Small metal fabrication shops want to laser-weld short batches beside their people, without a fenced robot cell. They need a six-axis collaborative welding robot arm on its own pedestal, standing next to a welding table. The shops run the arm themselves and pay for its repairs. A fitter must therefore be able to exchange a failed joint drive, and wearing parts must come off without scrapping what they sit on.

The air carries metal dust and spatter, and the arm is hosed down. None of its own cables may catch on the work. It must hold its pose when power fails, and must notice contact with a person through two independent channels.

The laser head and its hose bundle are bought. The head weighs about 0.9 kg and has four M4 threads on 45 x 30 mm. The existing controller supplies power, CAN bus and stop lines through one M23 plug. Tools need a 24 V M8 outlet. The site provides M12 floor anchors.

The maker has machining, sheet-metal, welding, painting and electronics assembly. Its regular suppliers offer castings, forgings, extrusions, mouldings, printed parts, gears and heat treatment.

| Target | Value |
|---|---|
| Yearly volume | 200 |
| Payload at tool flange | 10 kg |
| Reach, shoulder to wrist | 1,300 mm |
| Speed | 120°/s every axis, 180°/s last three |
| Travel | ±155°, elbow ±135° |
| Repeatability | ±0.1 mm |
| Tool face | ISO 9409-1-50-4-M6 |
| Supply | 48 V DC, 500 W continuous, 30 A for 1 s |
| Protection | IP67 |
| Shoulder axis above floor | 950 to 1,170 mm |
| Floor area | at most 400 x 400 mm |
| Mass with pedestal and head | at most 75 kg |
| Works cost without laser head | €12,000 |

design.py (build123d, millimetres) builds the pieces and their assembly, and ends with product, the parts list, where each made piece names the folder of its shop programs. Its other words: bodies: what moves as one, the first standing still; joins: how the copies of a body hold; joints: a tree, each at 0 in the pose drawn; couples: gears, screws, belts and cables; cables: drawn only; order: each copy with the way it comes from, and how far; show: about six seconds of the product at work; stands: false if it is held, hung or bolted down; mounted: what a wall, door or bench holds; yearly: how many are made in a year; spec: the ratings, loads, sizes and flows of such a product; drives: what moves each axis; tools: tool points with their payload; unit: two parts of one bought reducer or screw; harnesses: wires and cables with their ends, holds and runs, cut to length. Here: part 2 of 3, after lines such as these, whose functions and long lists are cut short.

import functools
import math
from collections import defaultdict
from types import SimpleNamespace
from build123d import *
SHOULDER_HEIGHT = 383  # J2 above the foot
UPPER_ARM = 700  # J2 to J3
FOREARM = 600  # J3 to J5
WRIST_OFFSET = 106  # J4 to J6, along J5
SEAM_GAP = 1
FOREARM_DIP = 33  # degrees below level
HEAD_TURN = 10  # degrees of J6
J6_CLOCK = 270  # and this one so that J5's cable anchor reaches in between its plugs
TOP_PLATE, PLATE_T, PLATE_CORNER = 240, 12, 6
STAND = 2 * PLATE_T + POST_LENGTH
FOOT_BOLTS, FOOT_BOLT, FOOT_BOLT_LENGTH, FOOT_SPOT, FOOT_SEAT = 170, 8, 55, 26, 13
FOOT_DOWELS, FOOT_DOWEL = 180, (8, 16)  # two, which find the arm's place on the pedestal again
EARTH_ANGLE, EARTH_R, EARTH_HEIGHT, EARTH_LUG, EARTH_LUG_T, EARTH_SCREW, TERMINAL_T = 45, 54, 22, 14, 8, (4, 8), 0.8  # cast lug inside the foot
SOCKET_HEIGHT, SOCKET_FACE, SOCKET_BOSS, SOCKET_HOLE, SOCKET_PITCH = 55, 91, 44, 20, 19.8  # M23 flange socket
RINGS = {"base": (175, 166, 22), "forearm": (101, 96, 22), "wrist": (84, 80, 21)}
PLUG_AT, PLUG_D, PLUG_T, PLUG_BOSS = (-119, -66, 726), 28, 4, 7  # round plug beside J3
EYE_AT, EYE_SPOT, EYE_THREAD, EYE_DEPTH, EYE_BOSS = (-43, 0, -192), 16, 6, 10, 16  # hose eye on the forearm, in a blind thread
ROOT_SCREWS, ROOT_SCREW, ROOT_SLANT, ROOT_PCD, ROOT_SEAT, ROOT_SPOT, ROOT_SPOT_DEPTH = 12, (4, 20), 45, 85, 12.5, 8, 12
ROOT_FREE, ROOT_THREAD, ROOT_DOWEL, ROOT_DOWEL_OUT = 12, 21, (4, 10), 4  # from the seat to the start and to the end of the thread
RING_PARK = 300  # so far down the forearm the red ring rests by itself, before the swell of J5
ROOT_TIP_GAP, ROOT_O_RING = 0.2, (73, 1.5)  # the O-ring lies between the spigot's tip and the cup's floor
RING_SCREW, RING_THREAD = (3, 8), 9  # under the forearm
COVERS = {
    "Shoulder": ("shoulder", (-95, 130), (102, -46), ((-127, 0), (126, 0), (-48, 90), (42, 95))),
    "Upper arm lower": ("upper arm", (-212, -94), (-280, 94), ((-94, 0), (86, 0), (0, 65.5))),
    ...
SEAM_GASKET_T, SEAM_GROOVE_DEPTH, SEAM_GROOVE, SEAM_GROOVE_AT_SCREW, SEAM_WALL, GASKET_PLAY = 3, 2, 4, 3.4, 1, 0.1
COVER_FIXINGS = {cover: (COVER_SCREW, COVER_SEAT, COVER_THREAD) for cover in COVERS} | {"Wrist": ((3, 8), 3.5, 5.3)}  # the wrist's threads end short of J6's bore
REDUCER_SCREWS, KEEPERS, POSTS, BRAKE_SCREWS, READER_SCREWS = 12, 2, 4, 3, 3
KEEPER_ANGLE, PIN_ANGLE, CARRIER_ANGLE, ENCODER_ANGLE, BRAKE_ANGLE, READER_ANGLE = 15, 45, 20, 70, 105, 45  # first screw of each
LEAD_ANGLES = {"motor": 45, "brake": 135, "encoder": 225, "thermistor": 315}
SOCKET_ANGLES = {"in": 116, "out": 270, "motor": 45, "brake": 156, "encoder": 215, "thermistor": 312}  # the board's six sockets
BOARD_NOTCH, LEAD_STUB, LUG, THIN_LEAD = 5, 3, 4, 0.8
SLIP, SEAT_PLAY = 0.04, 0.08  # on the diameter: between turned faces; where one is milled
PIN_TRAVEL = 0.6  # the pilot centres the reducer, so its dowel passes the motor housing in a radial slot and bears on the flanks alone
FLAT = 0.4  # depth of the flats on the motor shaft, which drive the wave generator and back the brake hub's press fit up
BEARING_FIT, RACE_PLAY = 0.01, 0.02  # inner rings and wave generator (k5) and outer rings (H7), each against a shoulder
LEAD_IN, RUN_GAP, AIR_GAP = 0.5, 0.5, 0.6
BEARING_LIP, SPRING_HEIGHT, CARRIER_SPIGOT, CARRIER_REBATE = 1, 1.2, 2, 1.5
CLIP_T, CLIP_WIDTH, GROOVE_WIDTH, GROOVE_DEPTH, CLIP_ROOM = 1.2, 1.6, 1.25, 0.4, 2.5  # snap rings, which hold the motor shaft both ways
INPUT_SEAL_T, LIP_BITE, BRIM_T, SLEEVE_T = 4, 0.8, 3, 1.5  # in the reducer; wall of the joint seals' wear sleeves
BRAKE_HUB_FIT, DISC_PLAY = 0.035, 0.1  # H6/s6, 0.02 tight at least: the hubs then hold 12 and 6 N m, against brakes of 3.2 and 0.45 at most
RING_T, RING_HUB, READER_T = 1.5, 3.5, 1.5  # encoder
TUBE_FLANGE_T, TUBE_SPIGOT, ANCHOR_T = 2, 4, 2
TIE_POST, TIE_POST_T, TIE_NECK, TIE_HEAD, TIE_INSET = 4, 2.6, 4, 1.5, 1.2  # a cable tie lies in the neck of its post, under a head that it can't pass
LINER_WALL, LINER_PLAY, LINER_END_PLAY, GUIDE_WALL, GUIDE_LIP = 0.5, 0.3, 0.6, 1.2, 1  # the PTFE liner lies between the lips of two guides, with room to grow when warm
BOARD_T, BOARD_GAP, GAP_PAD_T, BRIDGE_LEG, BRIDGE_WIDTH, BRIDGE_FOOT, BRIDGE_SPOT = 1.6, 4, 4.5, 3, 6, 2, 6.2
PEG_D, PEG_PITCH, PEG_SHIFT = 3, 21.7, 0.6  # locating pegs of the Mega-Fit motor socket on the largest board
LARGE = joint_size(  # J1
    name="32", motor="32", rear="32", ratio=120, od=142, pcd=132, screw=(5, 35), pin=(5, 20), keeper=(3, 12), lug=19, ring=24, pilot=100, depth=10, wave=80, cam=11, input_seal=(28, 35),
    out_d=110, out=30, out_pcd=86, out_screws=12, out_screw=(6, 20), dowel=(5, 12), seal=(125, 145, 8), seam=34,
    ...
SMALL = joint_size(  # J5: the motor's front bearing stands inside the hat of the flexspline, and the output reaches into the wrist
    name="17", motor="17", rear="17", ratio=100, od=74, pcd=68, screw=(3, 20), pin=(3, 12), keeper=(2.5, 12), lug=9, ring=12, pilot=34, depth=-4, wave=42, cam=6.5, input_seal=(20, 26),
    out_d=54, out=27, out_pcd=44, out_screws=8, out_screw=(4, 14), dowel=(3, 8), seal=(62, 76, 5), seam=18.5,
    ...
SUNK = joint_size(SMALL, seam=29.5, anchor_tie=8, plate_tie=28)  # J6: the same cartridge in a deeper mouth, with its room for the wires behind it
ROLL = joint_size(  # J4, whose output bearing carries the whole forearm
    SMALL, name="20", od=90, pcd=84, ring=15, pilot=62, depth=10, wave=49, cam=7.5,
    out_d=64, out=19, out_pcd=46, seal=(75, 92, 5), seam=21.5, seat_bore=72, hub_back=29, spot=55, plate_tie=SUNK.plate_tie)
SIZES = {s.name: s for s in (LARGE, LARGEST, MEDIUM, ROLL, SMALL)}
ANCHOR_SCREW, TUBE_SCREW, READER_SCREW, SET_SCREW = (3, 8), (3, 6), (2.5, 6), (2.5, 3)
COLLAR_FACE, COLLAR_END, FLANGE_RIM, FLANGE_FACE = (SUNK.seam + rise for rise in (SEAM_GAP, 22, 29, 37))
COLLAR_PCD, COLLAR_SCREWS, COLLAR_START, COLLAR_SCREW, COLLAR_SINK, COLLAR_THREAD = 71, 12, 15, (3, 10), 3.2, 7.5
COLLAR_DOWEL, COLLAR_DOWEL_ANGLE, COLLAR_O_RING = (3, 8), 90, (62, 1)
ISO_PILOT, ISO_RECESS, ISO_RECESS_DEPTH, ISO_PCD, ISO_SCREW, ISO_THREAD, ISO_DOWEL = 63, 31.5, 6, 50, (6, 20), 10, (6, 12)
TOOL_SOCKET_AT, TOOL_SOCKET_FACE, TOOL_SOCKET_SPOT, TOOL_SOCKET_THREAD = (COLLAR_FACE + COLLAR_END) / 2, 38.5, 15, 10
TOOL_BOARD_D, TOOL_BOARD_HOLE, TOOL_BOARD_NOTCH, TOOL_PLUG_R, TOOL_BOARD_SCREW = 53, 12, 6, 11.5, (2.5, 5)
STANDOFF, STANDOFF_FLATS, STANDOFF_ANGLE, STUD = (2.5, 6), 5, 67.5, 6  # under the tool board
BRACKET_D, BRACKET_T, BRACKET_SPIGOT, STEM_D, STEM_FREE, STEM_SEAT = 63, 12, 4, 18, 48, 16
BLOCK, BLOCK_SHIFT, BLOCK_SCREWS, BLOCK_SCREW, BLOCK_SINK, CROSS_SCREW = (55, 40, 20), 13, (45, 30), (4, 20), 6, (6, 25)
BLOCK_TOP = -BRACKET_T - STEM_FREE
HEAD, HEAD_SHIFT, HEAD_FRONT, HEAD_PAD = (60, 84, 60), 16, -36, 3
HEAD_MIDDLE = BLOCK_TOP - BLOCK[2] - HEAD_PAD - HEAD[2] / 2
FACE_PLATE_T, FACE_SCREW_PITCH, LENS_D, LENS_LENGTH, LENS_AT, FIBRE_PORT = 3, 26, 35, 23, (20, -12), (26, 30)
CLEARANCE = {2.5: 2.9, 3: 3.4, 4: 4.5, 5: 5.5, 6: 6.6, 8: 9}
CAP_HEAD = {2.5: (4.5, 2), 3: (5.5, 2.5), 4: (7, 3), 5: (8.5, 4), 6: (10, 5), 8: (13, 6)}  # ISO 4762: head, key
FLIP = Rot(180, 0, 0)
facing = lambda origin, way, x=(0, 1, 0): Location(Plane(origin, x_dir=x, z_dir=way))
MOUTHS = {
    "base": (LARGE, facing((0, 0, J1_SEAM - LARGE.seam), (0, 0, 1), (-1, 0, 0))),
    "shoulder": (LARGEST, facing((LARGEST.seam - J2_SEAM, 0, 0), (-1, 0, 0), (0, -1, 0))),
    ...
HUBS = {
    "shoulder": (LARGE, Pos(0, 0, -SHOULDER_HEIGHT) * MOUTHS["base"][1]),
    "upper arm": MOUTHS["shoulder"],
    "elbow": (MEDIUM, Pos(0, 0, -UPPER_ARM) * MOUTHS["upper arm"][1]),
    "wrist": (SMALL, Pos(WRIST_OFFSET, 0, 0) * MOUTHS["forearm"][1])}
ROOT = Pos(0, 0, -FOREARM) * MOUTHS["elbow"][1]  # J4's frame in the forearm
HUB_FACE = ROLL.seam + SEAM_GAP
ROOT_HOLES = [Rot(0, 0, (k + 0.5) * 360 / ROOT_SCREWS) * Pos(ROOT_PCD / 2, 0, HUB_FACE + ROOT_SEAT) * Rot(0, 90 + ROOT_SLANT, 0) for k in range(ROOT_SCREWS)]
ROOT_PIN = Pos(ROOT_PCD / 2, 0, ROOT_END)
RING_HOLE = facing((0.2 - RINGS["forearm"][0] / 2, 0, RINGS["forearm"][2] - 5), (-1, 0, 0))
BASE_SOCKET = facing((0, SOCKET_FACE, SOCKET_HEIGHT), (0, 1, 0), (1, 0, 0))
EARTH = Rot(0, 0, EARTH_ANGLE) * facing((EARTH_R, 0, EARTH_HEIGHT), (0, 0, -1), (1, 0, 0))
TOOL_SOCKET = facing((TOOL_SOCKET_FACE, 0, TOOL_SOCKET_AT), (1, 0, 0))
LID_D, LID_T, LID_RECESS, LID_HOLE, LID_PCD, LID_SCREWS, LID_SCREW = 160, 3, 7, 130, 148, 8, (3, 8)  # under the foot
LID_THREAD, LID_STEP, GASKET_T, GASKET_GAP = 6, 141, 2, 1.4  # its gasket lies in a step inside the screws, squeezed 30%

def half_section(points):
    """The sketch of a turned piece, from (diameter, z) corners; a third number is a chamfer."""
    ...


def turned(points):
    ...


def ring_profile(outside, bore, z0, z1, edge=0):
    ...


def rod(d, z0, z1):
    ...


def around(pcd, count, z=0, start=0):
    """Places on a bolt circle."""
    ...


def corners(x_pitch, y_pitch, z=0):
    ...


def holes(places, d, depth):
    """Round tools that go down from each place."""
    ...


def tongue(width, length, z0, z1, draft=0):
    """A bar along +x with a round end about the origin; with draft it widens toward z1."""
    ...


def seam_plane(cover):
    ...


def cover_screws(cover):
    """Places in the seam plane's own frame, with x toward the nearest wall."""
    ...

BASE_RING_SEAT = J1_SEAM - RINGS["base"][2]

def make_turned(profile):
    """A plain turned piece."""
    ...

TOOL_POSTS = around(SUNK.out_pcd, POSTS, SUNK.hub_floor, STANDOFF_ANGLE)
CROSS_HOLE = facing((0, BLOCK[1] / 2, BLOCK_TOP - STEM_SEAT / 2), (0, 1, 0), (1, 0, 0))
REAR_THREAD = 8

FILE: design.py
def motor_housing_profile(s):
    """The reducer's pilot lies in a recess, or on the smallest size round a spigot."""
    lip, ledge, seat, pilot = s.race - 3, s.stator - 2 * s.rim + 1.6, s.stator + 0.05, s.seat_bore - SEAT_PLAY
    race, belly = s.race + RACE_PLAY, min(-s.flange - 4, s.recess)
    centring = [(s.pilot + SLIP, s.recess), (s.pilot + SLIP, 0, LEAD_IN)] if s.depth > 0 else [(s.pilot - SLIP, s.recess, LEAD_IN), (s.pilot - SLIP, 0)]
    return [(lip, s.recess), *centring, (s.od, 0, 0.3), (s.od, -s.flange, LEAD_IN), (pilot, -s.flange),
            (pilot, belly), (s.housing, belly - (s.seat_bore - s.housing) / 2 - 1), (s.housing, s.housing_end, 0.3), (seat, s.housing_end, LEAD_IN), (seat, s.stack_top),
            (ledge, s.stack_top), (ledge, s.wall), (race, s.wall, 0.3), (race, s.front), (lip, s.front)]


def bore_groove(s):
    """For the snap ring behind the front bearing: diameter at its floor and at its mouth, and its two walls."""
    return s.race + 2 * GROOVE_DEPTH, s.race - 1, s.collar - GROOVE_WIDTH, s.collar


def make_motor_housing(s):
    with BuildPart() as housing:
        revolve(half_section(motor_housing_profile(s)), Axis.Z)
        revolve(half_section(ring_profile(*bore_groove(s))), Axis.Z, mode=Mode.SUBTRACT)
        with PolarLocations(s.pcd / 2, REDUCER_SCREWS):
            Hole(CLEARANCE[s.screw[0]] / 2)
        with PolarLocations(s.pcd / 2, KEEPERS, KEEPER_ANGLE):
            Hole(s.keeper[0] / 2)
        with BuildSketch():
            with PolarLocations(s.pcd / 2, 1, PIN_ANGLE):
                SlotCenterToCenter(PIN_TRAVEL, s.pin[0] + SLIP)
        extrude(amount=-s.flange, mode=Mode.SUBTRACT)
        with Locations(*around(s.rear_pcd, POSTS, s.housing_end, CARRIER_ANGLE)):
            Hole(s.rear_screw[0] / 2, REAR_THREAD)
    return housing.part


def carrier_profile(s):
    return [(s.race - 3, s.spring), (s.race + RACE_PLAY, s.spring), (s.race + RACE_PLAY, s.carrier, 0.3), (s.stator, s.carrier, LEAD_IN), (s.stator, s.housing_end),
            (s.housing, s.housing_end), (s.housing, s.rebate), (s.stator, s.rebate), (s.stator, s.back, 0.3), (s.race - 3, s.back)]


def make_bearing_carrier(s):
    with BuildPart() as carrier:
        revolve(half_section(carrier_profile(s)), Axis.Z)
        with Locations(*around(s.rear_pcd, POSTS, s.back, CARRIER_ANGLE)):
            Hole(CLEARANCE[s.rear_screw[0]] / 2)
        with Locations(*around(s.rear_pcd, POSTS, s.back, ENCODER_ANGLE)):
            Hole(s.encoder_screw[0] / 2)
        with Locations(*around(s.brake_pcd, BRAKE_SCREWS, s.back, BRAKE_ANGLE)):
            Hole(s.brake_screw[0] / 2)
        for unit in ("motor", "thermistor"):
            add(Rot(0, 0, LEAD_ANGLES[unit]) * Pos(s.coil_r + 2, 0) * tongue(s.notch, 20, s.back, s.carrier), mode=Mode.SUBTRACT)
    return carrier.part


def encoder_housing_profile(s):
    lip, race, pocket, seat = s.race - 3, s.race + RACE_PLAY, s.reader_pcd - 7, s.reader - READER_T
    floor = s.tube_bearing + s.race_width
    return [(lip, s.tube_bearing), (race, s.tube_bearing), (race, floor, 0.3), (pocket, floor), (pocket, seat), (s.reader_d + SLIP, seat), (s.reader_d + SLIP, s.reader, 0.3),
            (s.stator + SLIP, s.reader), (s.stator + SLIP, s.rebate), (s.housing, s.rebate, 0.3), (s.housing, s.board, 0.3), (s.stator, s.board), (s.stator, s.plate), (lip, s.plate)]


def windows(s):
    """Slots round the encoder housing, as first angle, last angle and floor: through for the leads and the carrier's screws, and down to its own screws."""
    return (CARRIER_ANGLE, LEAD_ANGLES["motor"], s.rebate + RUN_GAP), (LEAD_ANGLES["motor"], ENCODER_ANGLE, s.encoder_seat)


def make_encoder_housing(s):
    """A cup over the brake, centred on the carrier. It holds the reader and the centre tube's bearing; what the slots leave of its rim are the board's posts."""
    with BuildPart() as housing:
        revolve(half_section(encoder_housing_profile(s)), Axis.Z)
        for _, last, floor in windows(s):
            with BuildSketch(Plane.XY.offset(floor)):
                with PolarLocations(0, POSTS):
                    SlotArc(Edge.make_circle(s.rear_pcd / 2, start_angle=CARRIER_ANGLE, end_angle=last), s.window)
            extrude(amount=floor - s.board, dir=(0, 0, -1), mode=Mode.SUBTRACT)
        with Locations(*around(s.rear_pcd, POSTS, s.board, ENCODER_ANGLE)):
            Hole(CLEARANCE[s.encoder_screw[0]] / 2)
        with Locations(*around(s.rear_pcd, POSTS, s.board)):
            Hole(s.board_screw[0] / 2, REAR_THREAD)
        with Locations(*around(s.reader_pcd, READER_SCREWS, s.reader - READER_T, READER_ANGLE)):
            Hole(READER_SCREW[0] / 2, s.reader - READER_T - s.plate)
    return housing.part


def motor_shaft_profile(s):
    tip, nose, journal, collar, seat = s.wave_end + CLIP_ROOM, s.nose + BEARING_FIT, s.bore + BEARING_FIT, s.inner_ring - 0.4, s.rotor_bore - 0.03
    press, press_end = s.nose + BRAKE_HUB_FIT, s.brake_end - RUN_GAP
    return [(s.hollow, tip), (nose, tip, 0.3), (nose, s.front - 0.1), (journal, s.front - 0.6), (journal, s.collar), (collar, s.collar),
            (collar, s.stack_top + 3), (s.rotor_bore + 3, s.stack_top + 3), (s.rotor_bore + 3, s.stack_top + 1), (seat, s.stack_top + 1),
            (seat, s.stack_end - 1, LEAD_IN), (collar, s.stack_end - 1), (collar, s.carrier), (journal, s.carrier), (journal, s.rear_bearing + 0.6), (press, s.rear_bearing + 0.1),
            (press, press_end, 0.3), (s.tail - 0.03, press_end), (s.tail - 0.03, s.tail_end, 0.3), (s.hollow, s.tail_end)]


def shaft_grooves(s):
    """By the end that each lies at. One snap ring holds wave generator and front bearing against their collar, the other brake hub and rear bearing."""
    return {end: (s.nose - 2 * GROOVE_DEPTH, s.nose + 1, z, z + GROOVE_WIDTH) for end, z in ((1, s.wave_end), (-1, s.brake_hub_end - GROOVE_WIDTH))}


def shaft_flats(s):
    """Each from its shoulder to the end of its seat."""
    return (s.recess, s.wave_end + CLIP_ROOM), (s.back, s.brake_end - RUN_GAP)


def flat(diameter, z0, z1):
    """What a flat takes off a round seat, and adds to the bore of its hub."""
    return Solid.make_box(1, 8, abs(z1 - z0), Plane((diameter / 2 - FLAT, -4, min(z0, z1))))


def make_motor_shaft(s):
    with BuildPart() as shaft:
        revolve(half_section(motor_shaft_profile(s)), Axis.Z)
        for groove in shaft_grooves(s).values():
            revolve(half_section(ring_profile(*groove)), Axis.Z, mode=Mode.SUBTRACT)
        add([flat(s.nose - SLIP, *span) for span in shaft_flats(s)], mode=Mode.SUBTRACT)
    return shaft.part


def centre_tube_profile(s):
    outside, bore = s.tube
    return [(bore, s.out + TUBE_FLANGE_T, LEAD_IN), (s.tube_flange, s.out + TUBE_FLANGE_T), (s.tube_flange, s.out), (s.out_bore - SLIP, s.out),
            (s.out_bore - SLIP, s.out - TUBE_SPIGOT, 0.3), (outside - SLIP, s.out - TUBE_SPIGOT), (outside - SLIP, s.tube_end, 0.3), (bore, s.tube_end)]


def make_centre_tube(s):
    with BuildPart() as tube:
        revolve(half_section(centre_tube_profile(s)), Axis.Z)
        with Locations(*around(2 * s.anchor_r, 4, s.out)):
            Hole(CLEARANCE[ANCHOR_SCREW[0]] / 2)
    return tube.part


def wear_sleeve_profile(s, stock=0):
    """The joint seal's lip runs on it, and rides up its long lead-in."""
    length, outside, bore = s.seam + SEAM_GAP - s.hub_tip, s.track + 2 * stock, s.hub + SEAT_PLAY - 2 * stock
    return [(bore, length), (outside, length), (outside, 1.5), (outside - 1, 0), (bore, 0)]


def make_wear_sleeve(s):
    return make_turned(wear_sleeve_profile(s))


def make_gap_pad(s):
    """Takes the bridge's heat from the board's underside to the encoder housing."""
    with BuildPart() as pad:
        with BuildSketch():
            RectangleRounded(*s.gap_pad[1:], 2)
        extrude(amount=GAP_PAD_T)
    return pad.part


def cable_guide(s, foot, tie):
    """A tube from its foot to the tie's level, and on it the post for the tie."""
    top = tie - TIE_NECK / 2
    with BuildPart() as guide:
        add(rod(s.liner + LINER_PLAY + 2 * GUIDE_WALL, foot, top))
        add(turned([(0, foot), (s.wire_hole, foot), (s.wire_hole, top - LEAD_IN), (s.wire_hole + 2 * LEAD_IN, top), (0, top)]), mode=Mode.SUBTRACT)
        for z, height, more in ((top - GUIDE_LIP, GUIDE_LIP + TIE_NECK, 0), (top + TIE_NECK, TIE_HEAD, TIE_HEAD)):
            with BuildSketch(Plane.XY.offset(z)):
                with Locations((0, TIE_INSET - s.wire_hole / 2)):
                    RectangleRounded(TIE_POST + 2 * more, TIE_POST_T + more, LEAD_IN, align=(Align.CENTER, Align.MAX))
            extrude(amount=height)
    return guide.part


def liner_seat(s, tie):
    return rod(s.liner + LINER_PLAY, 0, tie - TIE_NECK / 2 - GUIDE_LIP)


def make_cable_anchor(s):
    """Turns with the output: it carries the liner's front end, and the wires are tied to its post."""
    tie = s.anchor_tie - TUBE_FLANGE_T
    with BuildPart() as anchor:
        with BuildSketch():
            SlotCenterToCenter(2 * s.anchor_r, 7)
            Circle(s.tube[1] / 2 + 3)
            with PolarLocations(s.anchor_r, 2):
                Circle(CLEARANCE[ANCHOR_SCREW[0]] / 2, mode=Mode.SUBTRACT)
        extrude(amount=ANCHOR_T)
        add(cable_guide(s, 0, tie))
        add(liner_seat(s, tie), mode=Mode.SUBTRACT)
    return anchor.part


def make_cable_plate(s):
    """Bridges the board: it carries the liner's rear end, and the wires are tied to its post before they enter."""
    with BuildPart() as plate:
        with BuildSketch(Plane.XY.offset(BRIDGE_LEG)):
            SlotCenterToCenter(s.rear_pcd, BRIDGE_WIDTH)
            Circle(s.wire_hole / 2 + 3)
            Circle((s.liner + LINER_PLAY) / 2, mode=Mode.SUBTRACT)
        extrude(amount=s.bridge)
        with BuildSketch():
            with PolarLocations(s.rear_pcd / 2, 2):
                Circle(BRIDGE_SPOT / 2 + GUIDE_WALL)
            SlotCenterToCenter(s.rear_pcd, BRIDGE_WIDTH, mode=Mode.INTERSECT)
        extrude(amount=BRIDGE_LEG)
        with Locations(*around(s.rear_pcd, 2, BRIDGE_LEG + s.bridge)):
            CounterBoreHole(CLEARANCE[s.bridge_screw[0]] / 2, BRIDGE_SPOT / 2, BRIDGE_LEG + s.bridge - BRIDGE_FOOT)
        add(cable_guide(s, RUN_GAP, s.plate_tie))
        add(liner_seat(s, s.plate_tie), mode=Mode.SUBTRACT)
    return plate.part


def make_cable_liner(s):
    """Keeps the twisting wires off the centre tube and the board's edge, from one tie to the other."""
    return make_turned(ring_profile(s.liner, s.wire_hole, 0, s.liner_length))


def anchor_name(s):
    return f"Cable anchor {s.rear}" + " short" * (s is SUNK)


def plate_name(s):
    return f"Cable plate {s.rear}" + " short" * (s is SMALL)


def make_drive_board(s):
    """Lies flipped in the joint, its sockets toward the cover."""
    with BuildPart() as board:
        with BuildSketch():
            Circle(s.board_d / 2)
            Circle(s.wire_hole / 2 + 1, mode=Mode.SUBTRACT)
            with PolarLocations(s.rear_pcd / 2, POSTS):
                Circle(s.board_screw[0] / 2 + 0.1, mode=Mode.SUBTRACT)
            with Locations(*(around(s.board_d - 2, 1, 0, -angle)[0] for angle in LEAD_ANGLES.values())):
                Circle(BOARD_NOTCH + s.lead / 2, mode=Mode.SUBTRACT)
            if s is LARGE:
                with Locations(*(Rot(0, 0, -SOCKET_ANGLES["motor"]) * Pos(s.motor_r + PEG_SHIFT, side * PEG_PITCH / 2) for side in (-1, 1))):
                    Circle(PEG_D / 2, mode=Mode.SUBTRACT)
        extrude(amount=BOARD_T)
    return board.part


# Bought units of a cartridge

def make_reducer_housing(s):
    neck, race, cover = s.pcd - CAP_HEAD[s.screw[0]][0] - 1, s.out_d + 2 * RUN_GAP, s.cam_back - RUN_GAP
    centring = [(s.pilot, -s.depth, LEAD_IN), (s.pilot, 0)] if s.depth > 0 else [(s.pilot, -s.depth), (s.pilot, 0, 0.3)]
    with BuildPart() as housing:
        revolve(half_section([(s.seal_bore, -s.depth), *centring, (s.od, 0), (s.od, s.lug), (neck, s.lug), (neck, s.ring),
                              (race, s.ring), (race, BRIM_T), (s.wave + 1, BRIM_T), (s.wave + 1, cover), (s.seal_bore, cover)]), Axis.Z)
        with PolarLocations(s.pcd / 2, REDUCER_SCREWS):
            Hole(CLEARANCE[s.screw[0]] / 2)
        with PolarLocations(s.pcd / 2, 1, PIN_ANGLE):
            Hole(s.pin[0] / 2)
        with Locations(*around(s.pcd, KEEPERS, s.lug, KEEPER_ANGLE)):
            CounterBoreHole(CLEARANCE[s.keeper[0]] / 2, s.keeper[0], s.lug - s.keeper_seat)
    return housing.part


def output_threads(s):
    return [(around(s.out_pcd, s.out_screws, s.out), s.out_screw[0], 1.75 * s.out_screw[0]), (around(2 * s.anchor_r, 4, s.out), ANCHOR_SCREW[0], 6)]


def make_reducer_output(s):
    rim = BRIM_T + RUN_GAP
    room = s.wave + 2 if s.gear_face > rim else s.wave
    with BuildPart() as output:
        revolve(half_section([(s.out_bore, s.out, LEAD_IN), (s.out_d, s.out, LEAD_IN), (s.out_d, rim), (room, rim), (room, s.gear_face),
                              (s.seal_bore, s.gear_face), (s.seal_bore, s.wave_end), (s.out_bore, s.wave_end)]), Axis.Z)
        for places, m, depth in output_threads(s):
            add(holes(places, m, depth), mode=Mode.SUBTRACT)
        add(holes(around(s.out_pcd, 1, s.out, s.dowel_angle), s.dowel[0], s.dowel[1] / 2), mode=Mode.SUBTRACT)
    return output.part


def make_wave_generator(s):
    """The cam with its bearing, between the two ground hubs that the input seals run on."""
    cam_front = s.cam_back + s.cam
    with BuildPart() as generator:
        revolve(half_section([(s.nose, s.front, 0.3), (s.wave_hub, s.front, 0.3), (s.wave_hub, s.cam_back), (s.wave, s.cam_back, 0.3), (s.wave, cam_front, 0.3),
                              (s.wave_hub, cam_front), (s.wave_hub, s.wave_end, 0.3), (s.nose, s.wave_end)]), Axis.Z)
        add(flat(s.nose, -s.depth, s.wave_end))
    return generator.part


def make_input_seal(s):
    """One on each side of the cam keeps the grease from motor, brake and encoder. Its lip points to +z."""
    shaft, bore = s.input_seal
    lip = shaft - LIP_BITE
    return make_turned([(bore, 0), (bore, INPUT_SEAL_T, 0.3), (bore - 2, INPUT_SEAL_T), (bore - 2, 1.2), (shaft + 2.6, 1.2), (shaft + 2, 3.6), (lip, 3), (lip, 2.6), (shaft + 1.2, 0)])


def snap_ring(outside, bore):
    with BuildPart() as ring:
        with BuildSketch():
            Circle(outside / 2)
            Circle(bore / 2, mode=Mode.SUBTRACT)
            Rectangle(outside, bore / 4, align=(Align.MIN, Align.CENTER), mode=Mode.SUBTRACT)
        extrude(amount=CLIP_T)
    return ring.part


def make_bore_ring(s):
    return snap_ring(bore_groove(s)[0], bore_groove(s)[0] - 2 * CLIP_WIDTH)


def make_shaft_ring(s):
    floor = shaft_grooves(s)[1][0]
    return snap_ring(floor + 2 * CLIP_WIDTH, floor)


def make_stator(s):
    return make_turned(ring_profile(s.stator, s.stator_bore, s.stack_end, s.stack_top, 0.3))


def make_windings(s):
    """Both end windings, and the leads of phases and thermistor as far as they are laced into the carrier's notches."""
    with BuildPart() as windings:
        for z in (s.stack_top, s.coil_end):
            revolve(half_section(ring_profile(s.stator - 2 * s.rim, s.stator_bore + 2.6, z, z + s.heads, 0.8)), Axis.Z)
        for unit, count, lead in (("motor", s.leads, s.lead), ("thermistor", 2, THIN_LEAD)):
            for k in range(count):
                side = Rot(0, 0, LEAD_ANGLES[unit]) * Pos(0, (k - (count - 1) / 2) * (lead + 0.2))
                with BuildLine(Plane(side * Plane.XZ.location)) as way:
                    FilletPolyline((s.coil_r, s.coil_end + 1), (s.coil_r, s.housing_end - s.lead), (s.rear_pcd / 2, s.back + s.lead), (s.rear_pcd / 2, s.back - LEAD_STUB), radius=1.5 * s.lead)
                with BuildSketch(Plane(way.wire() @ 0, z_dir=way.wire() % 0)):
                    Circle(lead / 2)
                sweep(path=way.wire())
    return windings.part


def make_rotor(s):
    return make_turned(ring_profile(s.stator_bore - 2 * AIR_GAP, s.rotor_bore, s.stack_end - 1, s.stack_top + 1, 0.4))


def raceway(d, width):
    return [(d, 0), (d, width / 2 - 1), (d - 1, width / 2 - 0.7), (d - 1, width / 2 + 0.7), (d, width / 2 + 1), (d, width)]


def make_inner_ring(s):
    return make_turned([(s.bore, 0, 0.3), *raceway(s.inner_ring, s.race_width), (s.bore, s.race_width, 0.3)])


def make_outer_ring(s):
    return make_turned([(s.race, 0, 0.3), *raceway(s.inner_ring + 0.08, s.race_width), (s.race, s.race_width, 0.3)])


def make_wave_spring(s):
    """Three waves at their working height; 2.2 high when free."""
    wave = (SPRING_HEIGHT - s.washer_t) / 2
    turns = [math.radians(10 * k) for k in range(36)]
    rims = [Edge.make_spline([(d / 2 * math.cos(a), d / 2 * math.sin(a), wave + wave * math.cos(3 * a)) for a in turns], periodic=True) for d in s.washer]
    with BuildPart() as spring:
        extrude(Face.make_surface_from_curves(*rims), amount=s.washer_t, dir=(0, 0, 1))
    return spring.part


def lead_lug(unit, diameter, z0, z1):
    """Where a unit's leads leave it, toward the board."""
    return Rot(0, 0, LEAD_ANGLES[unit] + 180) * Pos(-diameter / 2 - 2, 0) * tongue(1.5 * LUG, LUG, z0, z1)


def make_brake(s):
    """Friction flange, armature and coil body, round the disc."""
    hub, disc = s.nose + 9, s.brake_pcd - 5
    with BuildPart() as brake:
        revolve(half_section([(hub, s.back), (s.brake_d, s.back, 0.3), (s.brake_d, s.brake_end, 0.3), (hub, s.brake_end), (hub, s.back - 3.7), (disc, s.back - 3.7),
                              (disc, s.back - 1.5), (hub, s.back - 1.5)]), Axis.Z)
        with Locations(*around(s.brake_pcd, BRAKE_SCREWS, s.back, BRAKE_ANGLE)):
            Hole(CLEARANCE[s.brake_screw[0]] / 2)
        add(lead_lug("brake", s.brake_d, s.back - 2 * LUG, s.back - LUG))
    return brake.part


def set_screws(s):
    """Where each stands in its code ring, whose front face is z = 0. They bear on thin walls, and go in with 0.1 N m and threadlocker."""
    radial = lambda seat, z: facing((seat / 2 + SET_SCREW[1], 0, z), (1, 0, 0))
    return {"motor": radial(s.tail - 0.03, -RING_HUB / 2), "output": radial(s.tube[0] - SLIP, s.plate - s.code_face - RING_HUB / 2)}


def make_brake_hub(s):
    """Pressed on until its round nose meets the rear bearing's inner ring; a snap ring stands behind it."""
    nose = s.rear_bearing - s.back + RUN_GAP
    with BuildPart() as hub:
        with BuildSketch(Plane.XY.offset(-nose)):
            RegularPolygon(s.hexagon / 2, 6, major_radius=False, rotation=30)
            Circle(s.hexagon / 2 + 1.25, mode=Mode.INTERSECT)
        extrude(amount=nose - s.brake_hub)
        add(rod(s.inner_ring - 0.4, -nose, 0))
        add(turned([(0, 0), (s.nose + 0.6, 0), (s.nose, -0.8), (s.nose, -s.brake_hub), (0, -s.brake_hub)]), mode=Mode.SUBTRACT)
        add(flat(s.nose, -nose, -s.brake_hub))
    return hub.part


def make_brake_disc(s):
    """It slides on the hub's hexagon, so that the armature can press it onto the flange."""
    with BuildPart() as disc:
        with BuildSketch(Plane.XY.offset(s.back - 3.6)):
            Circle(s.brake_pcd / 2 - 3)
            RegularPolygon((s.hexagon + DISC_PLAY) / 2, 6, major_radius=False, rotation=30, mode=Mode.SUBTRACT)
        extrude(amount=2)
    return disc.part


def make_encoder_reader(s):
    """A board with a sensor on each side; the two share no supply and no lead."""
    with BuildPart() as reader:
        revolve(half_section(ring_profile(s.reader_d, s.tube[0] + 2, s.reader - READER_T, s.reader)), Axis.Z)
        add(lead_lug("encoder", s.reader_d, s.reader - READER_T, s.reader))
        with Locations(*around(s.reader_pcd, READER_SCREWS, s.reader, READER_ANGLE)):
            Hole(CLEARANCE[READER_SCREW[0]] / 2)
    return reader.part


def make_motor_ring(s):
    """Its steel hub and back stand between the brake and the code."""
    hub, end = s.tail + 6, -RING_HUB - RING_T
    with BuildPart() as ring:
        revolve(half_section([(s.tail, 0), (hub, 0, 0.25), (hub, -RING_HUB), (s.code_ring, -RING_HUB), (s.code_ring, end, 0.25), (s.tail, end)]), Axis.Z)
        add(set_screws(s)["motor"] * rod(SET_SCREW[0], -SET_SCREW[1] - 1, 1), mode=Mode.SUBTRACT)
    return ring.part


def make_output_ring(s):
    """Its hub runs in a bearing of the encoder housing, which sets the reading gap."""
    code, collar, journal, end = s.code_ring - 6, s.inner_ring - 0.4, s.bore + BEARING_FIT, s.tube_end - s.code_face
    with BuildPart() as ring:
        revolve(half_section([(s.tube[0], 0, 0.3), (code, 0, 0.25), (code, -RING_T), (collar, -RING_T), (collar, -RING_T - RUN_GAP), (journal, -RING_T - RUN_GAP),
                              (journal, end, 0.25), (s.tube[0], end)]), Axis.Z)
        add(set_screws(s)["output"] * rod(SET_SCREW[0], -SET_SCREW[1] - 1, 1), mode=Mode.SUBTRACT)
    return ring.part


def make_seal(s):
    """Rubber-covered case with a sprung lip."""
    top, low = s.seam, s.seam - s.seal_width
    return make_turned([(s.mouth, top), (s.mouth, low, 0.3), (s.mouth - 3, low), (s.mouth - 3, top - 1.5), (s.track + 5, top - 1.5), (s.track + 4, low + 0.5),
                        (s.track + 1.5, low + 0.5), (s.track, low + 1.5), (s.track, low + 2), (s.track + 2, top)])


# Other bought parts

def keyed(profile, key, top, depth):
    with BuildPart() as screw:
        revolve(half_section(profile), Axis.Z)
        with BuildSketch(Plane.XY.offset(top)):
            RegularPolygon(key / 2, 6, major_radius=False)
        extrude(amount=-depth, mode=Mode.SUBTRACT)
    return screw.part


def make_cap_screw(m, length):
    head, key = CAP_HEAD[m]
    return keyed([(0, m), (head, m, m / 10), (head, 0), (m, 0), (m, -length, m / 10), (0, -length)], key, m, 0.55 * m)


def make_sunk_screw(m, length):
    return keyed([(0, 0), (2.24 * m, 0), (m, -0.62 * m), (m, -length, m / 10), (0, -length)], (m + 1) / 2, 0, 0.44 * m)


def make_set_screw(m, length):
    return keyed([(0, 0), (m, 0), (m, -length, 0.3), (0, -length)], 1.3, 0, 1.2)


def make_standoff(m, length):
    with BuildPart() as standoff:
        with BuildSketch():
            RegularPolygon(STANDOFF_FLATS / 2, 6, major_radius=False)
        extrude(amount=length)
        add(rod(m, -STUD, 0))
        with Locations((0, 0, length)):
            Hole(m / 2, length - 1)
    return standoff.part


def make_dowel(d, length):
    return make_turned([(0, 0), (d, 0, d / 10), (d, length, d / 10), (0, length)])


def make_o_ring(bore, cord):
    with BuildPart() as ring:
        Torus((bore + cord) / 2, cord / 2)
    return ring.part


def make_foot_bolt():
    return make_cap_screw(FOOT_BOLT, FOOT_BOLT_LENGTH)


def make_foot_washer():
    return make_turned(ring_profile(24, 8.4, 0, 2))


def make_base_socket():
    with BuildPart() as socket:
        with BuildSketch():
            RectangleRounded(28, 28, 4)
            with GridLocations(SOCKET_PITCH, SOCKET_PITCH, 2, 2):
                Circle(1.6, mode=Mode.SUBTRACT)
        extrude(amount=3)
        revolve(half_section([(0, -12), (SOCKET_HOLE - 0.4, -12), (SOCKET_HOLE - 0.4, 3), (21, 3), (21, 22), (18, 22), (18, 10), (0, 10)]), Axis.Z)
    return socket.part


def make_tool_socket():
    with BuildPart() as socket:
        with BuildSketch():
            RegularPolygon(6, 6, major_radius=False)
        extrude(amount=3)
        revolve(half_section([(0, -8), (TOOL_SOCKET_THREAD, -8), (TOOL_SOCKET_THREAD, 8), (7, 8), (7, 4), (0, 4)]), Axis.Z)
    return socket.part


def make_hose_eye():
    """A two-part pipe clamp on a stud, with its closing screw."""
    with BuildPart() as eye:
        add(rod(EYE_THREAD, -9, 0))
        with BuildSketch():
            RegularPolygon(5.5, 6, major_radius=False)
        extrude(amount=9)
        with BuildSketch(Plane.XZ):
            with Locations((0, 21)):
                Circle(14)
                with Locations((17, 0)):
                    Rectangle(12, 7)
                Circle(11.5, mode=Mode.SUBTRACT)
        extrude(amount=6, both=True)
        with Locations((18, 0, 0)):
            add([rod(5, 8, 25), rod(9, 24.5, 29)])
    return eye.part


HEAD_LEFT, HEAD_BACK = HEAD_SHIFT - HEAD[0] / 2, HEAD_FRONT + HEAD[1]
HEAD_THREADS = [Pos(BLOCK_SHIFT, 0) * at for at in corners(*BLOCK_SCREWS, BLOCK_TOP - BLOCK[2])]


def make_head_body():
    with BuildPart() as body:
        with Locations((HEAD_SHIFT, HEAD_FRONT + HEAD[1] / 2, HEAD_MIDDLE)):
            Box(*HEAD)
        chamfer(body.edges().filter_by(Axis.Y), 1.5)
        with Locations((BLOCK_SHIFT, 0, HEAD_MIDDLE + (HEAD[2] + HEAD_PAD) / 2)):
            Box(BLOCK[0] - 4, BLOCK[1] - 2, HEAD_PAD)
        add(holes(HEAD_THREADS, BLOCK_SCREW[0], 8), mode=Mode.SUBTRACT)
        add(facing((0, HEAD_BACK, HEAD_MIDDLE), (0, 1, 0), (1, 0, 0)) * rod(FIBRE_PORT[0], 0, FIBRE_PORT[1]))
    return body.part


def make_head_face_plate():
    with BuildPart() as plate:
        with BuildSketch(Plane((HEAD_SHIFT, HEAD_FRONT, HEAD_MIDDLE), x_dir=(1, 0, 0), z_dir=(0, -1, 0))):
            RectangleRounded(HEAD[0], HEAD[2], 3)
        extrude(amount=FACE_PLATE_T)
    return plate.part


def make_head_plate_screw():
    return keyed([(0, 2), (6, 2, 1), (6, 0), (0, 0)], 2, 2, 1.2)


def make_head_window():
    with BuildPart() as window:
        with BuildSketch(Plane((HEAD_LEFT, HEAD_BACK - 22, HEAD_MIDDLE + 2), x_dir=(0, 1, 0), z_dir=(-1, 0, 0))):
            RectangleRounded(26, 48, 3)
        extrude(amount=2)
    return window.part

def make_head_lens():
    with BuildPart() as lens:
        with Locations((*LENS_AT, HEAD_MIDDLE - HEAD[2] / 2)):
            add(turned([(0, 0), (LENS_D, 0), (LENS_D, -LENS_LENGTH, 1), (LENS_D - 6, -LENS_LENGTH), (LENS_D - 6, 3 - LENS_LENGTH), (0, 3 - LENS_LENGTH)]))
    return lens.part


# The arm as it stands: each link's frame

FRAME = {"base": Pos(0, 0, STAND)}
FRAME["shoulder"] = FRAME["upper arm"] = FRAME["base"] * Pos(0, 0, SHOULDER_HEIGHT)
FRAME["elbow"] = FRAME["upper arm"] * Pos(0, 0, UPPER_ARM) * Rot(90 + FOREARM_DIP, 0, 0)
FRAME["forearm"] = FRAME["elbow"] * Pos(0, 0, FOREARM)
FRAME["wrist"] = Pos(FRAME["forearm"].position) * Pos(-WRIST_OFFSET, 0, 0)
FRAME["flange"] = FRAME["wrist"] * Rot(0, 0, HEAD_TURN) * MOUTHS["wrist"][1] * Rot(0, 0, -J6_CLOCK)
TOOL = Pos((FRAME["flange"] * Pos(0, 0, FLANGE_FACE)).position) * Rot(0, 0, HEAD_TURN)
CHAIN = list(FRAME)
OUTPUT_FRAME = {**{link: FRAME[link] * hub for link, (_, hub) in HUBS.items()}, "forearm": FRAME["forearm"] * ROOT, "flange": FRAME["flange"]}
AXES = [SimpleNamespace(name=f"J{k + 1}", on=on, moves=moves, size=MOUTHS[on][0], fixed=FRAME[on] * MOUTHS[on][1], output=OUTPUT_FRAME[moves])
        for k, (on, moves) in enumerate(zip(CHAIN, CHAIN[1:]))]

PLACES, BODIES, JOINS, ORDER = defaultdict(list), {link: [] for link in CHAIN}, [], []


def point(frame, x=0, y=0, z=0):
    return [round(v, 3) for v in (frame * Pos(x, y, z)).position]


def way(frame, x=0, y=0, z=1):
    return [round(v, 6) for v in (frame * Pos(x, y, z)).position - frame.position]


def place(piece, body, at):
    """Notes one more copy of a piece, and gives its name."""
    PLACES[piece].append(at)
    BODIES.setdefault(body, []).append(name := f"{piece}-{len(PLACES[piece])}")
    return name


def screws(size, body, frame, places, kind="Screw"):
    return [place(f"{kind} M{size[0]}x{size[1]}", body, frame * at) for at in places]


def step(names, frame=None, travel=40):
    """A step of the order; the copies come along the frame's z, from its far side if the travel is negative."""
    names = [names] if isinstance(names, str) else names
    return {"put": names} if frame is None else {"put": names, "from": way(frame, z=math.copysign(1, travel)), "travel": abs(travel)}


def dowel(size, body, at, holder):
    pin = place("Dowel {}x{}".format(*size), body, at)
    JOINS.append([pin, holder, "press"])
    return pin


def build_cartridge(j):
    """One joint's drive, put together on the bench. Only stator, rotor and gap pad are bonded: all that wears comes off again."""
    s, fixed, rotor = j.size, j.fixed, f"{j.name} rotor"
    rear = fixed * Pos(0, 0, s.back - SIZES[s.rear].back)  # pieces that it shares with another size lie so much further back
    motor = fixed * Pos(0, 0, s.back - SIZES[s.motor].back)
    level = lambda z, angle=0: fixed * Pos(0, 0, z) * Rot(0, 0, angle)
    bearing = lambda z, body=rotor: [place(f"Bearing inner ring {s.bore}", body, level(z)), place(f"Bearing outer ring {s.bore}", j.on, level(z))]
    from_behind = lambda size, *circle: step(screws(size, j.on, fixed, [at * FLIP for at in around(*circle)]), fixed, -45)
    lock = lambda hub, body, frame: step(screws(SET_SCREW, body, frame, [set_screws(s)[hub]], "Set screw"), frame * set_screws(s)[hub], s.housing / 2)

    housing, carrier = place(f"Motor housing {s.name}", j.on, fixed), place(f"Bearing carrier {s.rear}", j.on, rear)
    j.stator, j.windings, j.brake = (place(f"{piece} {s.motor}", j.on, motor) for piece in ("Motor stator", "Motor windings", "Brake"))
    j.rotor, disc = (place(f"{piece} {s.motor}", rotor, motor) for piece in ("Motor rotor", "Brake disc"))
    shaft, j.wave = (place(f"{piece} {s.name}", rotor, fixed) for piece in ("Motor shaft", "Wave generator"))
    front, back, steady = bearing(s.collar), bearing(s.rear_bearing), bearing(s.tube_bearing, j.moves)
    bore_ring = place(f"Bore snap ring {s.race}", j.on, level(s.collar - CLIP_T))
    shaft_ring, hub_ring = (place(f"Shaft snap ring {s.nose}", rotor, level(z)) for z in (s.wave_end, s.brake_hub_end - CLIP_T))
    spring = place(f"Wave spring {s.race}", j.on, level(s.spring))
    case, j.out = place(f"Reducer housing {s.name}", j.on, fixed), place(f"Reducer output {s.name}", j.moves, j.output)
    seals = [place(f"Input seal {s.name}", j.on, level(-s.depth)), place(f"Input seal {s.name}", j.moves, level(s.wave_end) * FLIP)]
    motor_ring_at, output_ring_at = level(s.brake_end - RUN_GAP, READER_ANGLE), level(s.code_face, READER_ANGLE)
    hub, motor_ring = place(f"Brake hub {s.nose}", rotor, level(s.rear_bearing)), place(f"Motor encoder ring {s.tail}", rotor, motor_ring_at)
    output_ring = place(f"Output encoder ring {s.tube[0]}", j.moves, output_ring_at)
    cup, j.reader = place(f"Encoder housing {s.rear}", j.on, rear), place(f"Encoder reader {s.rear}", j.on, rear)
    tube, j.anchor = place(f"Centre tube {s.name}", j.moves, j.output), place(anchor_name(s), j.moves, j.output * Pos(0, 0, s.out + TUBE_FLANGE_T))
    pads = [place(f"Gap pad {s.rear}", j.on, level(s.plate - (BOARD_GAP + GAP_PAD_T) / 2, SOCKET_ANGLES["motor"]) * Pos(s.gap_pad[0], 0))] if s.gap_pad else []
    j.board, j.plate = place(f"Drive board {s.rear}", j.on, level(s.board) * FLIP), place(plate_name(s), j.on, level(s.board - BOARD_T) * FLIP)
    liner = place(f"Cable liner {s.name}", j.on, level(s.rear_tie + TIE_NECK / 2 + GUIDE_LIP))
    length = s.out - s.board

    ORDER.append({"group": j.name, "steps": [
        step(housing), step(front, fixed, -70), step(bore_ring, fixed, -60), step([j.stator, j.windings], fixed, -50),
        {"group": f"{j.name} shaft", "steps": [step(shaft), step(j.rotor, fixed, -80), step(back, fixed, -50)]},
        step(f"@{j.name} shaft", fixed, -length), step(spring, fixed, -40), step(carrier, fixed, -50), from_behind(s.rear_screw, s.rear_pcd, POSTS, s.rebate, CARRIER_ANGLE),
        step(hub, fixed, -35), step(hub_ring, fixed, -20),
        step([case, j.out, j.wave, *seals], fixed), step(dowel(s.pin, j.on, fixed * around(s.pcd, 1, -s.flange - s.seat / 2, PIN_ANGLE)[0], case), fixed),
        step(screws(s.keeper, j.on, fixed, around(s.pcd, KEEPERS, s.keeper_seat, KEEPER_ANGLE)), fixed), step(shaft_ring, fixed),
        step([j.brake, disc], fixed, -40), from_behind(s.brake_screw, s.brake_pcd, BRAKE_SCREWS, s.brake_end, BRAKE_ANGLE),
        step(motor_ring, fixed, -20), lock("motor", rotor, motor_ring_at),
        step(tube, fixed, length + 10), step(screws(TUBE_SCREW, j.moves, j.output, around(2 * s.anchor_r, 2, s.out + TUBE_FLANGE_T, 90)), fixed, 20), step(j.anchor, fixed, 20),
        step(screws(ANCHOR_SCREW, j.moves, j.output, around(2 * s.anchor_r, 2, s.out + TUBE_FLANGE_T + ANCHOR_T)), fixed, 20),
        {"group": f"{j.name} encoder", "steps": [step(cup), step(steady, fixed), step(output_ring, fixed, 50), step(j.reader, fixed),
                                                 step(screws(READER_SCREW, j.on, fixed, around(s.reader_pcd, READER_SCREWS, s.reader, READER_ANGLE)), fixed)]},
        step(f"@{j.name} encoder", fixed, -50), from_behind(s.encoder_screw, s.rear_pcd, POSTS, s.encoder_seat, ENCODER_ANGLE), lock("output", j.moves, output_ring_at),
        *(step(pad, fixed, -20) for pad in pads), step(j.board, fixed, -20), from_behind(s.board_screw, s.rear_pcd, 2, s.board - BOARD_T, 90),
        step(liner, fixed, -s.liner_length), step(j.plate, fixed, -40), from_behind(s.bridge_screw, s.rear_pcd, 2, s.board - BOARD_T - BRIDGE_FOOT)]})
    JOINS.extend([[j.stator, housing, "glue"], [j.rotor, shaft, "glue"], *([pad, cup, "glue"] for pad in pads),
                  [front[0], shaft, "press"], [back[0], shaft, "press"], [j.wave, shaft, "press"], [hub, shaft, "press"], [steady[0], output_ring, "press"]])


def fit_joint(j, holder, next_piece, reach):
    """The cartridge goes into its casting, and the next link onto its output; reach is how far that link's screws come from."""
    s = j.size
    build_cartridge(j)
    j.seal = place(f"Joint seal {s.name}", j.on, j.fixed * Pos(0, 0, s.seam - SIZES[s.name].seam))
    sleeve = place(f"Wear sleeve {s.name}", j.moves, j.output * Pos(0, 0, s.hub_tip))
    pin = dowel(s.dowel, j.moves, j.output * around(s.out_pcd, 1, s.out - s.dowel[1] / 2, s.dowel_angle)[0], j.out)
    JOINS.extend([[j.seal, holder, "press"], [sleeve, next_piece, "glue"]])
    ORDER.extend([step(f"@{j.name}", j.fixed, s.seam - s.rear_tie + 20),
                  step(screws(s.screw, j.on, j.fixed, around(s.pcd, REDUCER_SCREWS, s.lug)), j.fixed, 70), step(j.seal, j.fixed, 30), step(pin, j.fixed, 30),
                  {"group": f"{j.name} hub", "steps": [step(next_piece), step(sleeve, j.fixed, -20)]}, step(f"@{j.name} hub", j.fixed, s.anchor_tie + 30),
                  step(screws(s.out_screw, j.moves, j.output, around(s.out_pcd, s.out_screws, s.hub_floor)), j.fixed, reach)])


def fit_ring(link, frame, seat):
    ring = place(f"{link.capitalize()} ring", link, frame)
    JOINS.append([ring, seat, "glue"])
    return step(ring, frame)


def fit_o_ring(size, body, frame, face, side):
    """It lies in a chamfer above (1) or under (-1) the face at that level."""
    return step(place("O-ring {}x{}".format(*size), body, frame * Pos(0, 0, face + side * 0.35 * size[1])), frame)


def fit_cover(cover):
    link = COVERS[cover][0]
    seam = FRAME[link] * seam_plane(cover).location
    (screw, seat, _), lid = COVER_FIXINGS[cover], place(f"{cover} cover", link, seam)
    gasket = place(f"{cover} gasket", link, seam * Pos(0, 0, SEAM_GROOVE_DEPTH - SEAM_GASKET_T))
    JOINS.append([gasket, lid, "glue"])
    ORDER.extend([{"group": f"{cover} cover", "steps": [step(lid), step(gasket, seam, -20)]}, step(f"@{cover} cover", seam, 100),
                  step(screws(screw, link, seam * Pos(0, 0, seat), cover_screws(cover)), seam, 100)])


def build_arm():
    j1, j2, j3, j4, j5, j6 = AXES
    base, shoulder, upper_arm, elbow, forearm, wrist = (place(link.capitalize(), link, FRAME[link]) for link in CHAIN[:6])
    socket_frame, root, flange = FRAME["base"] * BASE_SOCKET, j4.output, FRAME["flange"]

    ORDER.extend([step(base), fit_ring("base", FRAME["base"] * Pos(0, 0, BASE_RING_SEAT), base), step(place("Base socket", "base", socket_frame), socket_frame),
                  step(screws(LID_SCREW, "base", socket_frame, corners(SOCKET_PITCH, SOCKET_PITCH, 3)), socket_frame),
                  step(screws(EARTH_SCREW, "base", FRAME["base"] * EARTH, [Pos(0, 0, TERMINAL_T)], "Earth screw"), FRAME["base"] * EARTH)])
    fit_joint(j1, base, shoulder, 260)
    fit_joint(j2, shoulder, upper_arm, 170)
    fit_joint(j3, upper_arm, elbow, 180)
    fit_joint(j4, elbow, place("Forearm hub", "forearm", root), 40)

    # The red ring lies at the low end of the forearm until the screws that it hides are in
    band = root * Pos(0, 0, HUB_FACE)
    ring = place("Forearm ring", "forearm", band)
    pin = dowel(ROOT_DOWEL, "forearm", root * ROOT_PIN * Pos(0, 0, ROOT_DOWEL_OUT - ROOT_DOWEL[1] - RUN_GAP), "Forearm hub-1")
    ORDER.extend([step(pin, root, 20), fit_o_ring(ROOT_O_RING, "forearm", root, ROLL.hub_floor, 1), {"group": "forearm", "steps": [step(forearm), step(ring, root, -40)]}, step("@forearm", root, 60)])
    for at in ROOT_HOLES:
        ORDER.append({**step(screws(ROOT_SCREW, "forearm", root, [at]), root * at, ROOT_SCREW[1] + ROOT_SPOT_DEPTH), "aside": {ring: way(root, z=RING_PARK)}})
    ORDER.append(step(screws(RING_SCREW, "forearm", band, [RING_HOLE], "Sunk screw"), band * RING_HOLE, 20))
    fit_joint(j5, forearm, wrist, 110)
    ORDER.append(fit_ring("wrist", j6.fixed * Pos(0, 0, SUNK.seam - RINGS["wrist"][2]), wrist))
    fit_joint(j6, wrist, place("Tool collar", "flange", flange), 40)
    pin = dowel(COLLAR_DOWEL, "flange", flange * around(COLLAR_PCD, 1, COLLAR_END - COLLAR_DOWEL[1] / 2, COLLAR_DOWEL_ANGLE)[0], "Tool collar-1")

    # The socket is screwed in while its short leads are loose; they are then plugged into the tool board
    ORDER.extend([step(place("Tool socket", "flange", flange * TOOL_SOCKET), flange * TOOL_SOCKET, 20), step(screws(STANDOFF, "flange", flange, TOOL_POSTS, "Standoff"), flange),
                  step(place("Tool board", "flange", flange * Pos(0, 0, SUNK.hub_floor + STANDOFF[1])), flange),
                  step(screws(TOOL_BOARD_SCREW, "flange", flange * Pos(0, 0, STANDOFF[1] + BOARD_T), TOOL_POSTS), flange), step(pin, flange, 20),
                  fit_o_ring(COLLAR_O_RING, "flange", flange, COLLAR_END, -1), step(place("Tool flange", "flange", flange), flange),
                  step(screws(COLLAR_SCREW, "flange", flange, around(COLLAR_PCD, COLLAR_SCREWS, FLANGE_RIM - COLLAR_SINK, COLLAR_START)), flange)])

    for cover in COVERS:
        fit_cover(cover)
    plug, eye = FRAME["upper arm"] * facing(PLUG_AT, (0, -1, 0), (1, 0, 0)), FRAME["forearm"] * facing(EYE_AT, (-1, 0, 0))
    lid = FRAME["base"] * Pos(0, 0, LID_RECESS) * FLIP
    ORDER.extend([step(place("Round plug", "upper arm", plug), plug), step(place("Hose eye", "forearm", eye), eye, 20),
                  step(place("Lid gasket", "base", lid * Pos(0, 0, -(GASKET_GAP + GASKET_T) / 2)), lid), step(place("Base lid", "base", lid), lid),
                  step(screws(LID_SCREW, "base", lid, around(LID_PCD, LID_SCREWS, LID_T)), lid)])
    JOINS.append(["Round plug-1", upper_arm, "glue"])


def build_pedestal():
    up = Pos()
    floor, post, top = place("Floor plate", "base", up), place("Post", "base", Pos(0, 0, PLATE_T)), place("Top plate", "base", Pos(0, 0, STAND - PLATE_T))
    JOINS.extend([[post, floor, "weld"], [post, top, "weld"]])  # MAG fillets all round
    seats = corners(FOOT_BOLTS, FOOT_BOLTS, STAND + FOOT_SEAT)
    pins = [dowel(FOOT_DOWEL, "base", at, top) for at in around(FOOT_DOWELS, 2, STAND - FOOT_DOWEL[1] / 2 - 1, 90)]
    ORDER.extend([{"group": "pedestal", "steps": [step(floor), step(post, up), step(top, up), step(pins, up)]}, step("@pedestal", up, -40)])
    for pair, side in ((seats[:2], 1), (seats[2:], -1)):
        for piece, lift in (("Foot washer", 0), ("Foot bolt", 2)):
            ORDER.append({"put": [place(piece, "base", at * Pos(0, 0, lift)) for at in pair], "path": [[0, 0, 70], [0, side * 400, 0]]})


def build_head():
    fixed = lambda piece, at=Pos(): place(piece, "flange", TOOL * at)
    pin = dowel(ISO_DOWEL, "flange", TOOL * Pos(0, ISO_PCD / 2, -ISO_DOWEL[1] / 2), "Tool flange-1")
    face = facing((HEAD_SHIFT, HEAD_FRONT - FACE_PLATE_T, HEAD_MIDDLE), (0, -1, 0), (1, 0, 0))
    head = [fixed("Laser head body"), fixed("Laser head face plate"), fixed("Laser head window"), fixed("Laser head lens barrel"),
            *(fixed("Laser head plate screw", face * Pos(x * FACE_SCREW_PITCH, y * FACE_SCREW_PITCH)) for x in (-1, 0, 1) for y in (-1, 0, 1) if x or y)]
    ORDER.extend([step(pin, TOOL, -20), step(fixed("Head bracket"), TOOL, -20),
                  step(screws(ISO_SCREW, "flange", TOOL * FLIP, around(ISO_PCD, 4, BRACKET_T, 45)), TOOL, -90),
                  {"group": "head", "steps": [step(head), step(fixed("Head block"), TOOL),
                                              step(screws(BLOCK_SCREW, "flange", TOOL * Pos(0, 0, BLOCK[2] - BLOCK_SINK), HEAD_THREADS), TOOL)]},
                  step("@head", TOOL, -30), step(screws(CROSS_SCREW, "flange", TOOL, [CROSS_HOLE]), TOOL * CROSS_HOLE, 90)])


build_arm()
build_pedestal()
build_head()

#   +48V  from the controller's 15 A slow fuse through the base socket, 10.4 A without end and 30 A for a second, on two wires and two returns.
#         Each drive hands it on through a slow fuse that suits the wires behind it: 15 A at J1 and J2, 5 A at J3, 3.5 A at J4 to J6.
#         The controller's shunt takes the braking energy, and its capacitors hold the rail up until the brakes are on
#   STANDBY  24 V for the logic alone, fused at 2 A in the controller, and on through a stop
#   +12V  on each drive from STANDBY by a step-down converter, 0.2 A: gate drivers.   +3V3, +3V3_B  from +12V by a converter each, 0.3 A: one for each channel
#   Two channels  Each drive's controller runs the motor from the motor's code ring and two shunts. Its monitor, whose nets end in _B, reads the output's ring and all three shunts.
#         Each checks position, speed and force, reports through its own transceiver, and has its own switches to stop the gates and close the brake. The cabinet compares their reports
#   STO   48 V through the first contacts of the controller's stop circuit, fused at 0.5 A, and read back by both channels. Without it the brakes close within 30 ms, while the motors still hold;
#         0.1 s later all gates go low
#   BRAKES  through the stop's second contacts, which drop it at once and +48V 0.1 s later; fused at 2 A, and read back by each monitor. 48 V for the 0.2 s in which brakes pull in, then 24 V,
#         which holds them at a quarter of the heat. To free a person, the controller's hold-to-run button gives BRAKES and STO with +48V open, and the brake that is chosen on the pendant opens
#   PE    screwed to the base, and to each cartridge at two posts.   CANH, CANL  a twisted pair, ended in the controller and on the tool board
#   Motors    each on the bridge of its own drive, socket J3, by "motor" leads. Amps rated, at the peak, and of a phase's contacts:
#             J1 17, 26, 2 x 20;  J2 20.5, 33, 2 x 20;  J3 10, 15, 2 x 9;  J4 to J6 2.8, 6.7, 10
#   Brakes    each on BRAKES through its drive's 1 A fuse and low-side switches, socket J4, by "brake" leads: 0.4 A at most
#   Encoders  each reader on its drive's socket J5, by "encoder" leads, four for each ring.   Thermistors  one in each winding, on socket J6, and one at each bridge
#   Tool      the tool board takes 48 V and the bus from the last drive, and gives the tool socket 24 V, 0.5 A, one input and one output
BUS = ("+48V", "+48V", "GND", "GND", "STO", "CANH", "CANL", "PE", "STANDBY", "BRAKES")
ONWARD = "+48V_FUSED"
OUTLET = tuple(ONWARD if net == "+48V" else net for net in BUS)
TOOL_PINS, TOOL_LEADS = (1, 3, 6, 7), {"+24V": "brown", "INPUT": "white", "GND": "blue", "OUTPUT": "black"}  # of the bus; of the socket, as in IEC 61076-2-104
PHASES, BRAKE_LEADS, THERMISTOR_LEADS = ("U", "V", "W"), ("BRAKE_PLUS", "BRAKE"), ("MOTOR_HEAT", "GND")
ENCODER_LEADS = ("+3V3", "CLOCK", "DATA", "GND", "GND", "DATA_B", "CLOCK_B", "+3V3_B")  # the motor's ring, then the output's
COLOURS = {"+48V": "red", "GND": "black", "PE": "green-yellow", "CANH": "yellow", "CANL": "green", "STO": "orange", "STANDBY": "brown", "BRAKES": "violet", "U": "yellow", "V": "red", "W": "blue",
           "BRAKE_PLUS": "red", "BRAKE": "blue", "MOTOR_HEAT": "white", "+3V3": "red", "CLOCK": "yellow", "DATA": "green", "+3V3_B": "orange", "CLOCK_B": "white", "DATA_B": "blue"}
MOTOR_WIRES = {"40": ("AWG16", 20.5), "32": ("AWG16", 17), "25": ("AWG18", 10), "17": ("AWG20", 2.8)}  # the larger motors have two leads a phase
THIN_WIRES = {"STO": ("AWG26", 0.01), "STANDBY": ("AWG24", 0.7), "BRAKES": ("AWG24", 0.75)}
LEAD_LENGTHS = {"32": (105, 75, 55, 62), "25": (98, 68, 48, 62), "17": (62, 52, 40, 55)}  # motor, brake, encoder, thermistor
MOTOR_ARCH = {"32": 41, "25": 36, "17": 20}  # of the motor leads above the board
# The bus into each drive, and on to the tool: wire, amps in all, and its way through the link (free lengths, points, ties)
BUS_RUNS = {
    "base": ("AWG18", 10.4, [29, "branch", 135, (0, 5, 58), (12, -28, 75)]),
    "shoulder": ("AWG18", 8, [200, (20, 0, -70), (68, 0, -52), (82, 10, 0), (72, 15, 30)]),
    "upper arm": ("AWG18", 5, [128, (-185, 0, 10), "bar 1", 513, "bar 2", 160, (-252, 0, 660), (-258, -10, 715)]),
    "elbow": ("AWG22", 3, [82, (-26, -2, 7), (-17, -7, 30)]),
    "forearm": ("AWG22", 2.4, [310, "bar 1", 110, (28, -6, -60), (42, -12, -38), (52, -16, -22)]),
    "wrist": ("AWG22", 1.8, [46, (9, 5, 5), (8, 11, 13)]),
    "flange": ("AWG24", 0.4, [33, (-TOOL_PLUG_R / 2, 0, COLLAR_END + 4)])}
OUTLETS = {"J1": (74, 50), "J2": (74, 50), "J3": (65, 38), "J4": (54, 39), "J5": (32, 18), "J6": (54, 39)}  # length to the cable plate, and its arch above the board
TWIST_SLACK = 2  # between the ties of a joint
EARTH_LENGTH, TOOL_LEAD_LENGTH = 80, 27


def unit_leads(j):
    """Motor, brake and encoder come with their leads, which pass the board's notches."""
    s, top = j.size, j.size.board - BOARD_T
    (size, amps), strands = MOTOR_WIRES[s.motor], s.leads // len(PHASES)
    units = (("motor", j.windings, "J3", PHASES * strands, size, amps / strands, s.rear_pcd / 2, s.back - LEAD_STUB, s.lead + 0.2, MOTOR_ARCH[s.rear]),
             ("brake", j.brake, "J4", BRAKE_LEADS, "AWG26", 0.4, s.brake_d / 2 + 3, s.back - 2 * LUG, 1.5, 14),
             ("encoder", j.reader, "J5", ENCODER_LEADS, "AWG30", 0.15, s.reader_d / 2 + 3, s.reader - READER_T, THIN_LEAD, 13),
             ("thermistor", j.windings, "J6", THERMISTOR_LEADS, "AWG28", 0.001, s.rear_pcd / 2, s.back - LEAD_STUB, THIN_LEAD + 0.2, 13))
    for (unit, copy, socket, nets, size, amps, r, z, pitch, arch), length in zip(units, LEAD_LENGTHS[s.rear]):
        spoke, between = (j.fixed * Rot(0, 0, angle) for angle in (LEAD_ANGLES[unit], (LEAD_ANGLES[unit] + SOCKET_ANGLES[unit]) / 2))
        notch = s.board_d / 2 - 3.5
        yield {"name": f"{j.name} {unit}", "after": j.board,
               "ends": {unit: {"on": copy, "by": "lead", "at": point(spoke, r, 0, z), "out": way(spoke, z=-1), "row": way(spoke, 0, -1, 0), "pitch": pitch},
                        "drive": {"board": j.board, "ref": socket}},
               "runs": [[unit, length, point(spoke, notch, 0, top), point(between, (notch + s.socket_r) / 2, 0, top - arch), "drive"]],
               "wires": [[net, f"{unit}.{n}", f"drive.{n}", f"{size} {COLOURS[net]} PTFE", amps] for n, net in enumerate(nets, 1)]}


def socket_end(copy, frame, z, pcd, pins):
    return {"on": copy, "by": "lead", "at": point(frame, z=z), "out": way(frame, z=-1), "pins": {str(n): point(frame * at) for n, at in enumerate(around(pcd, pins, z), 1)}}
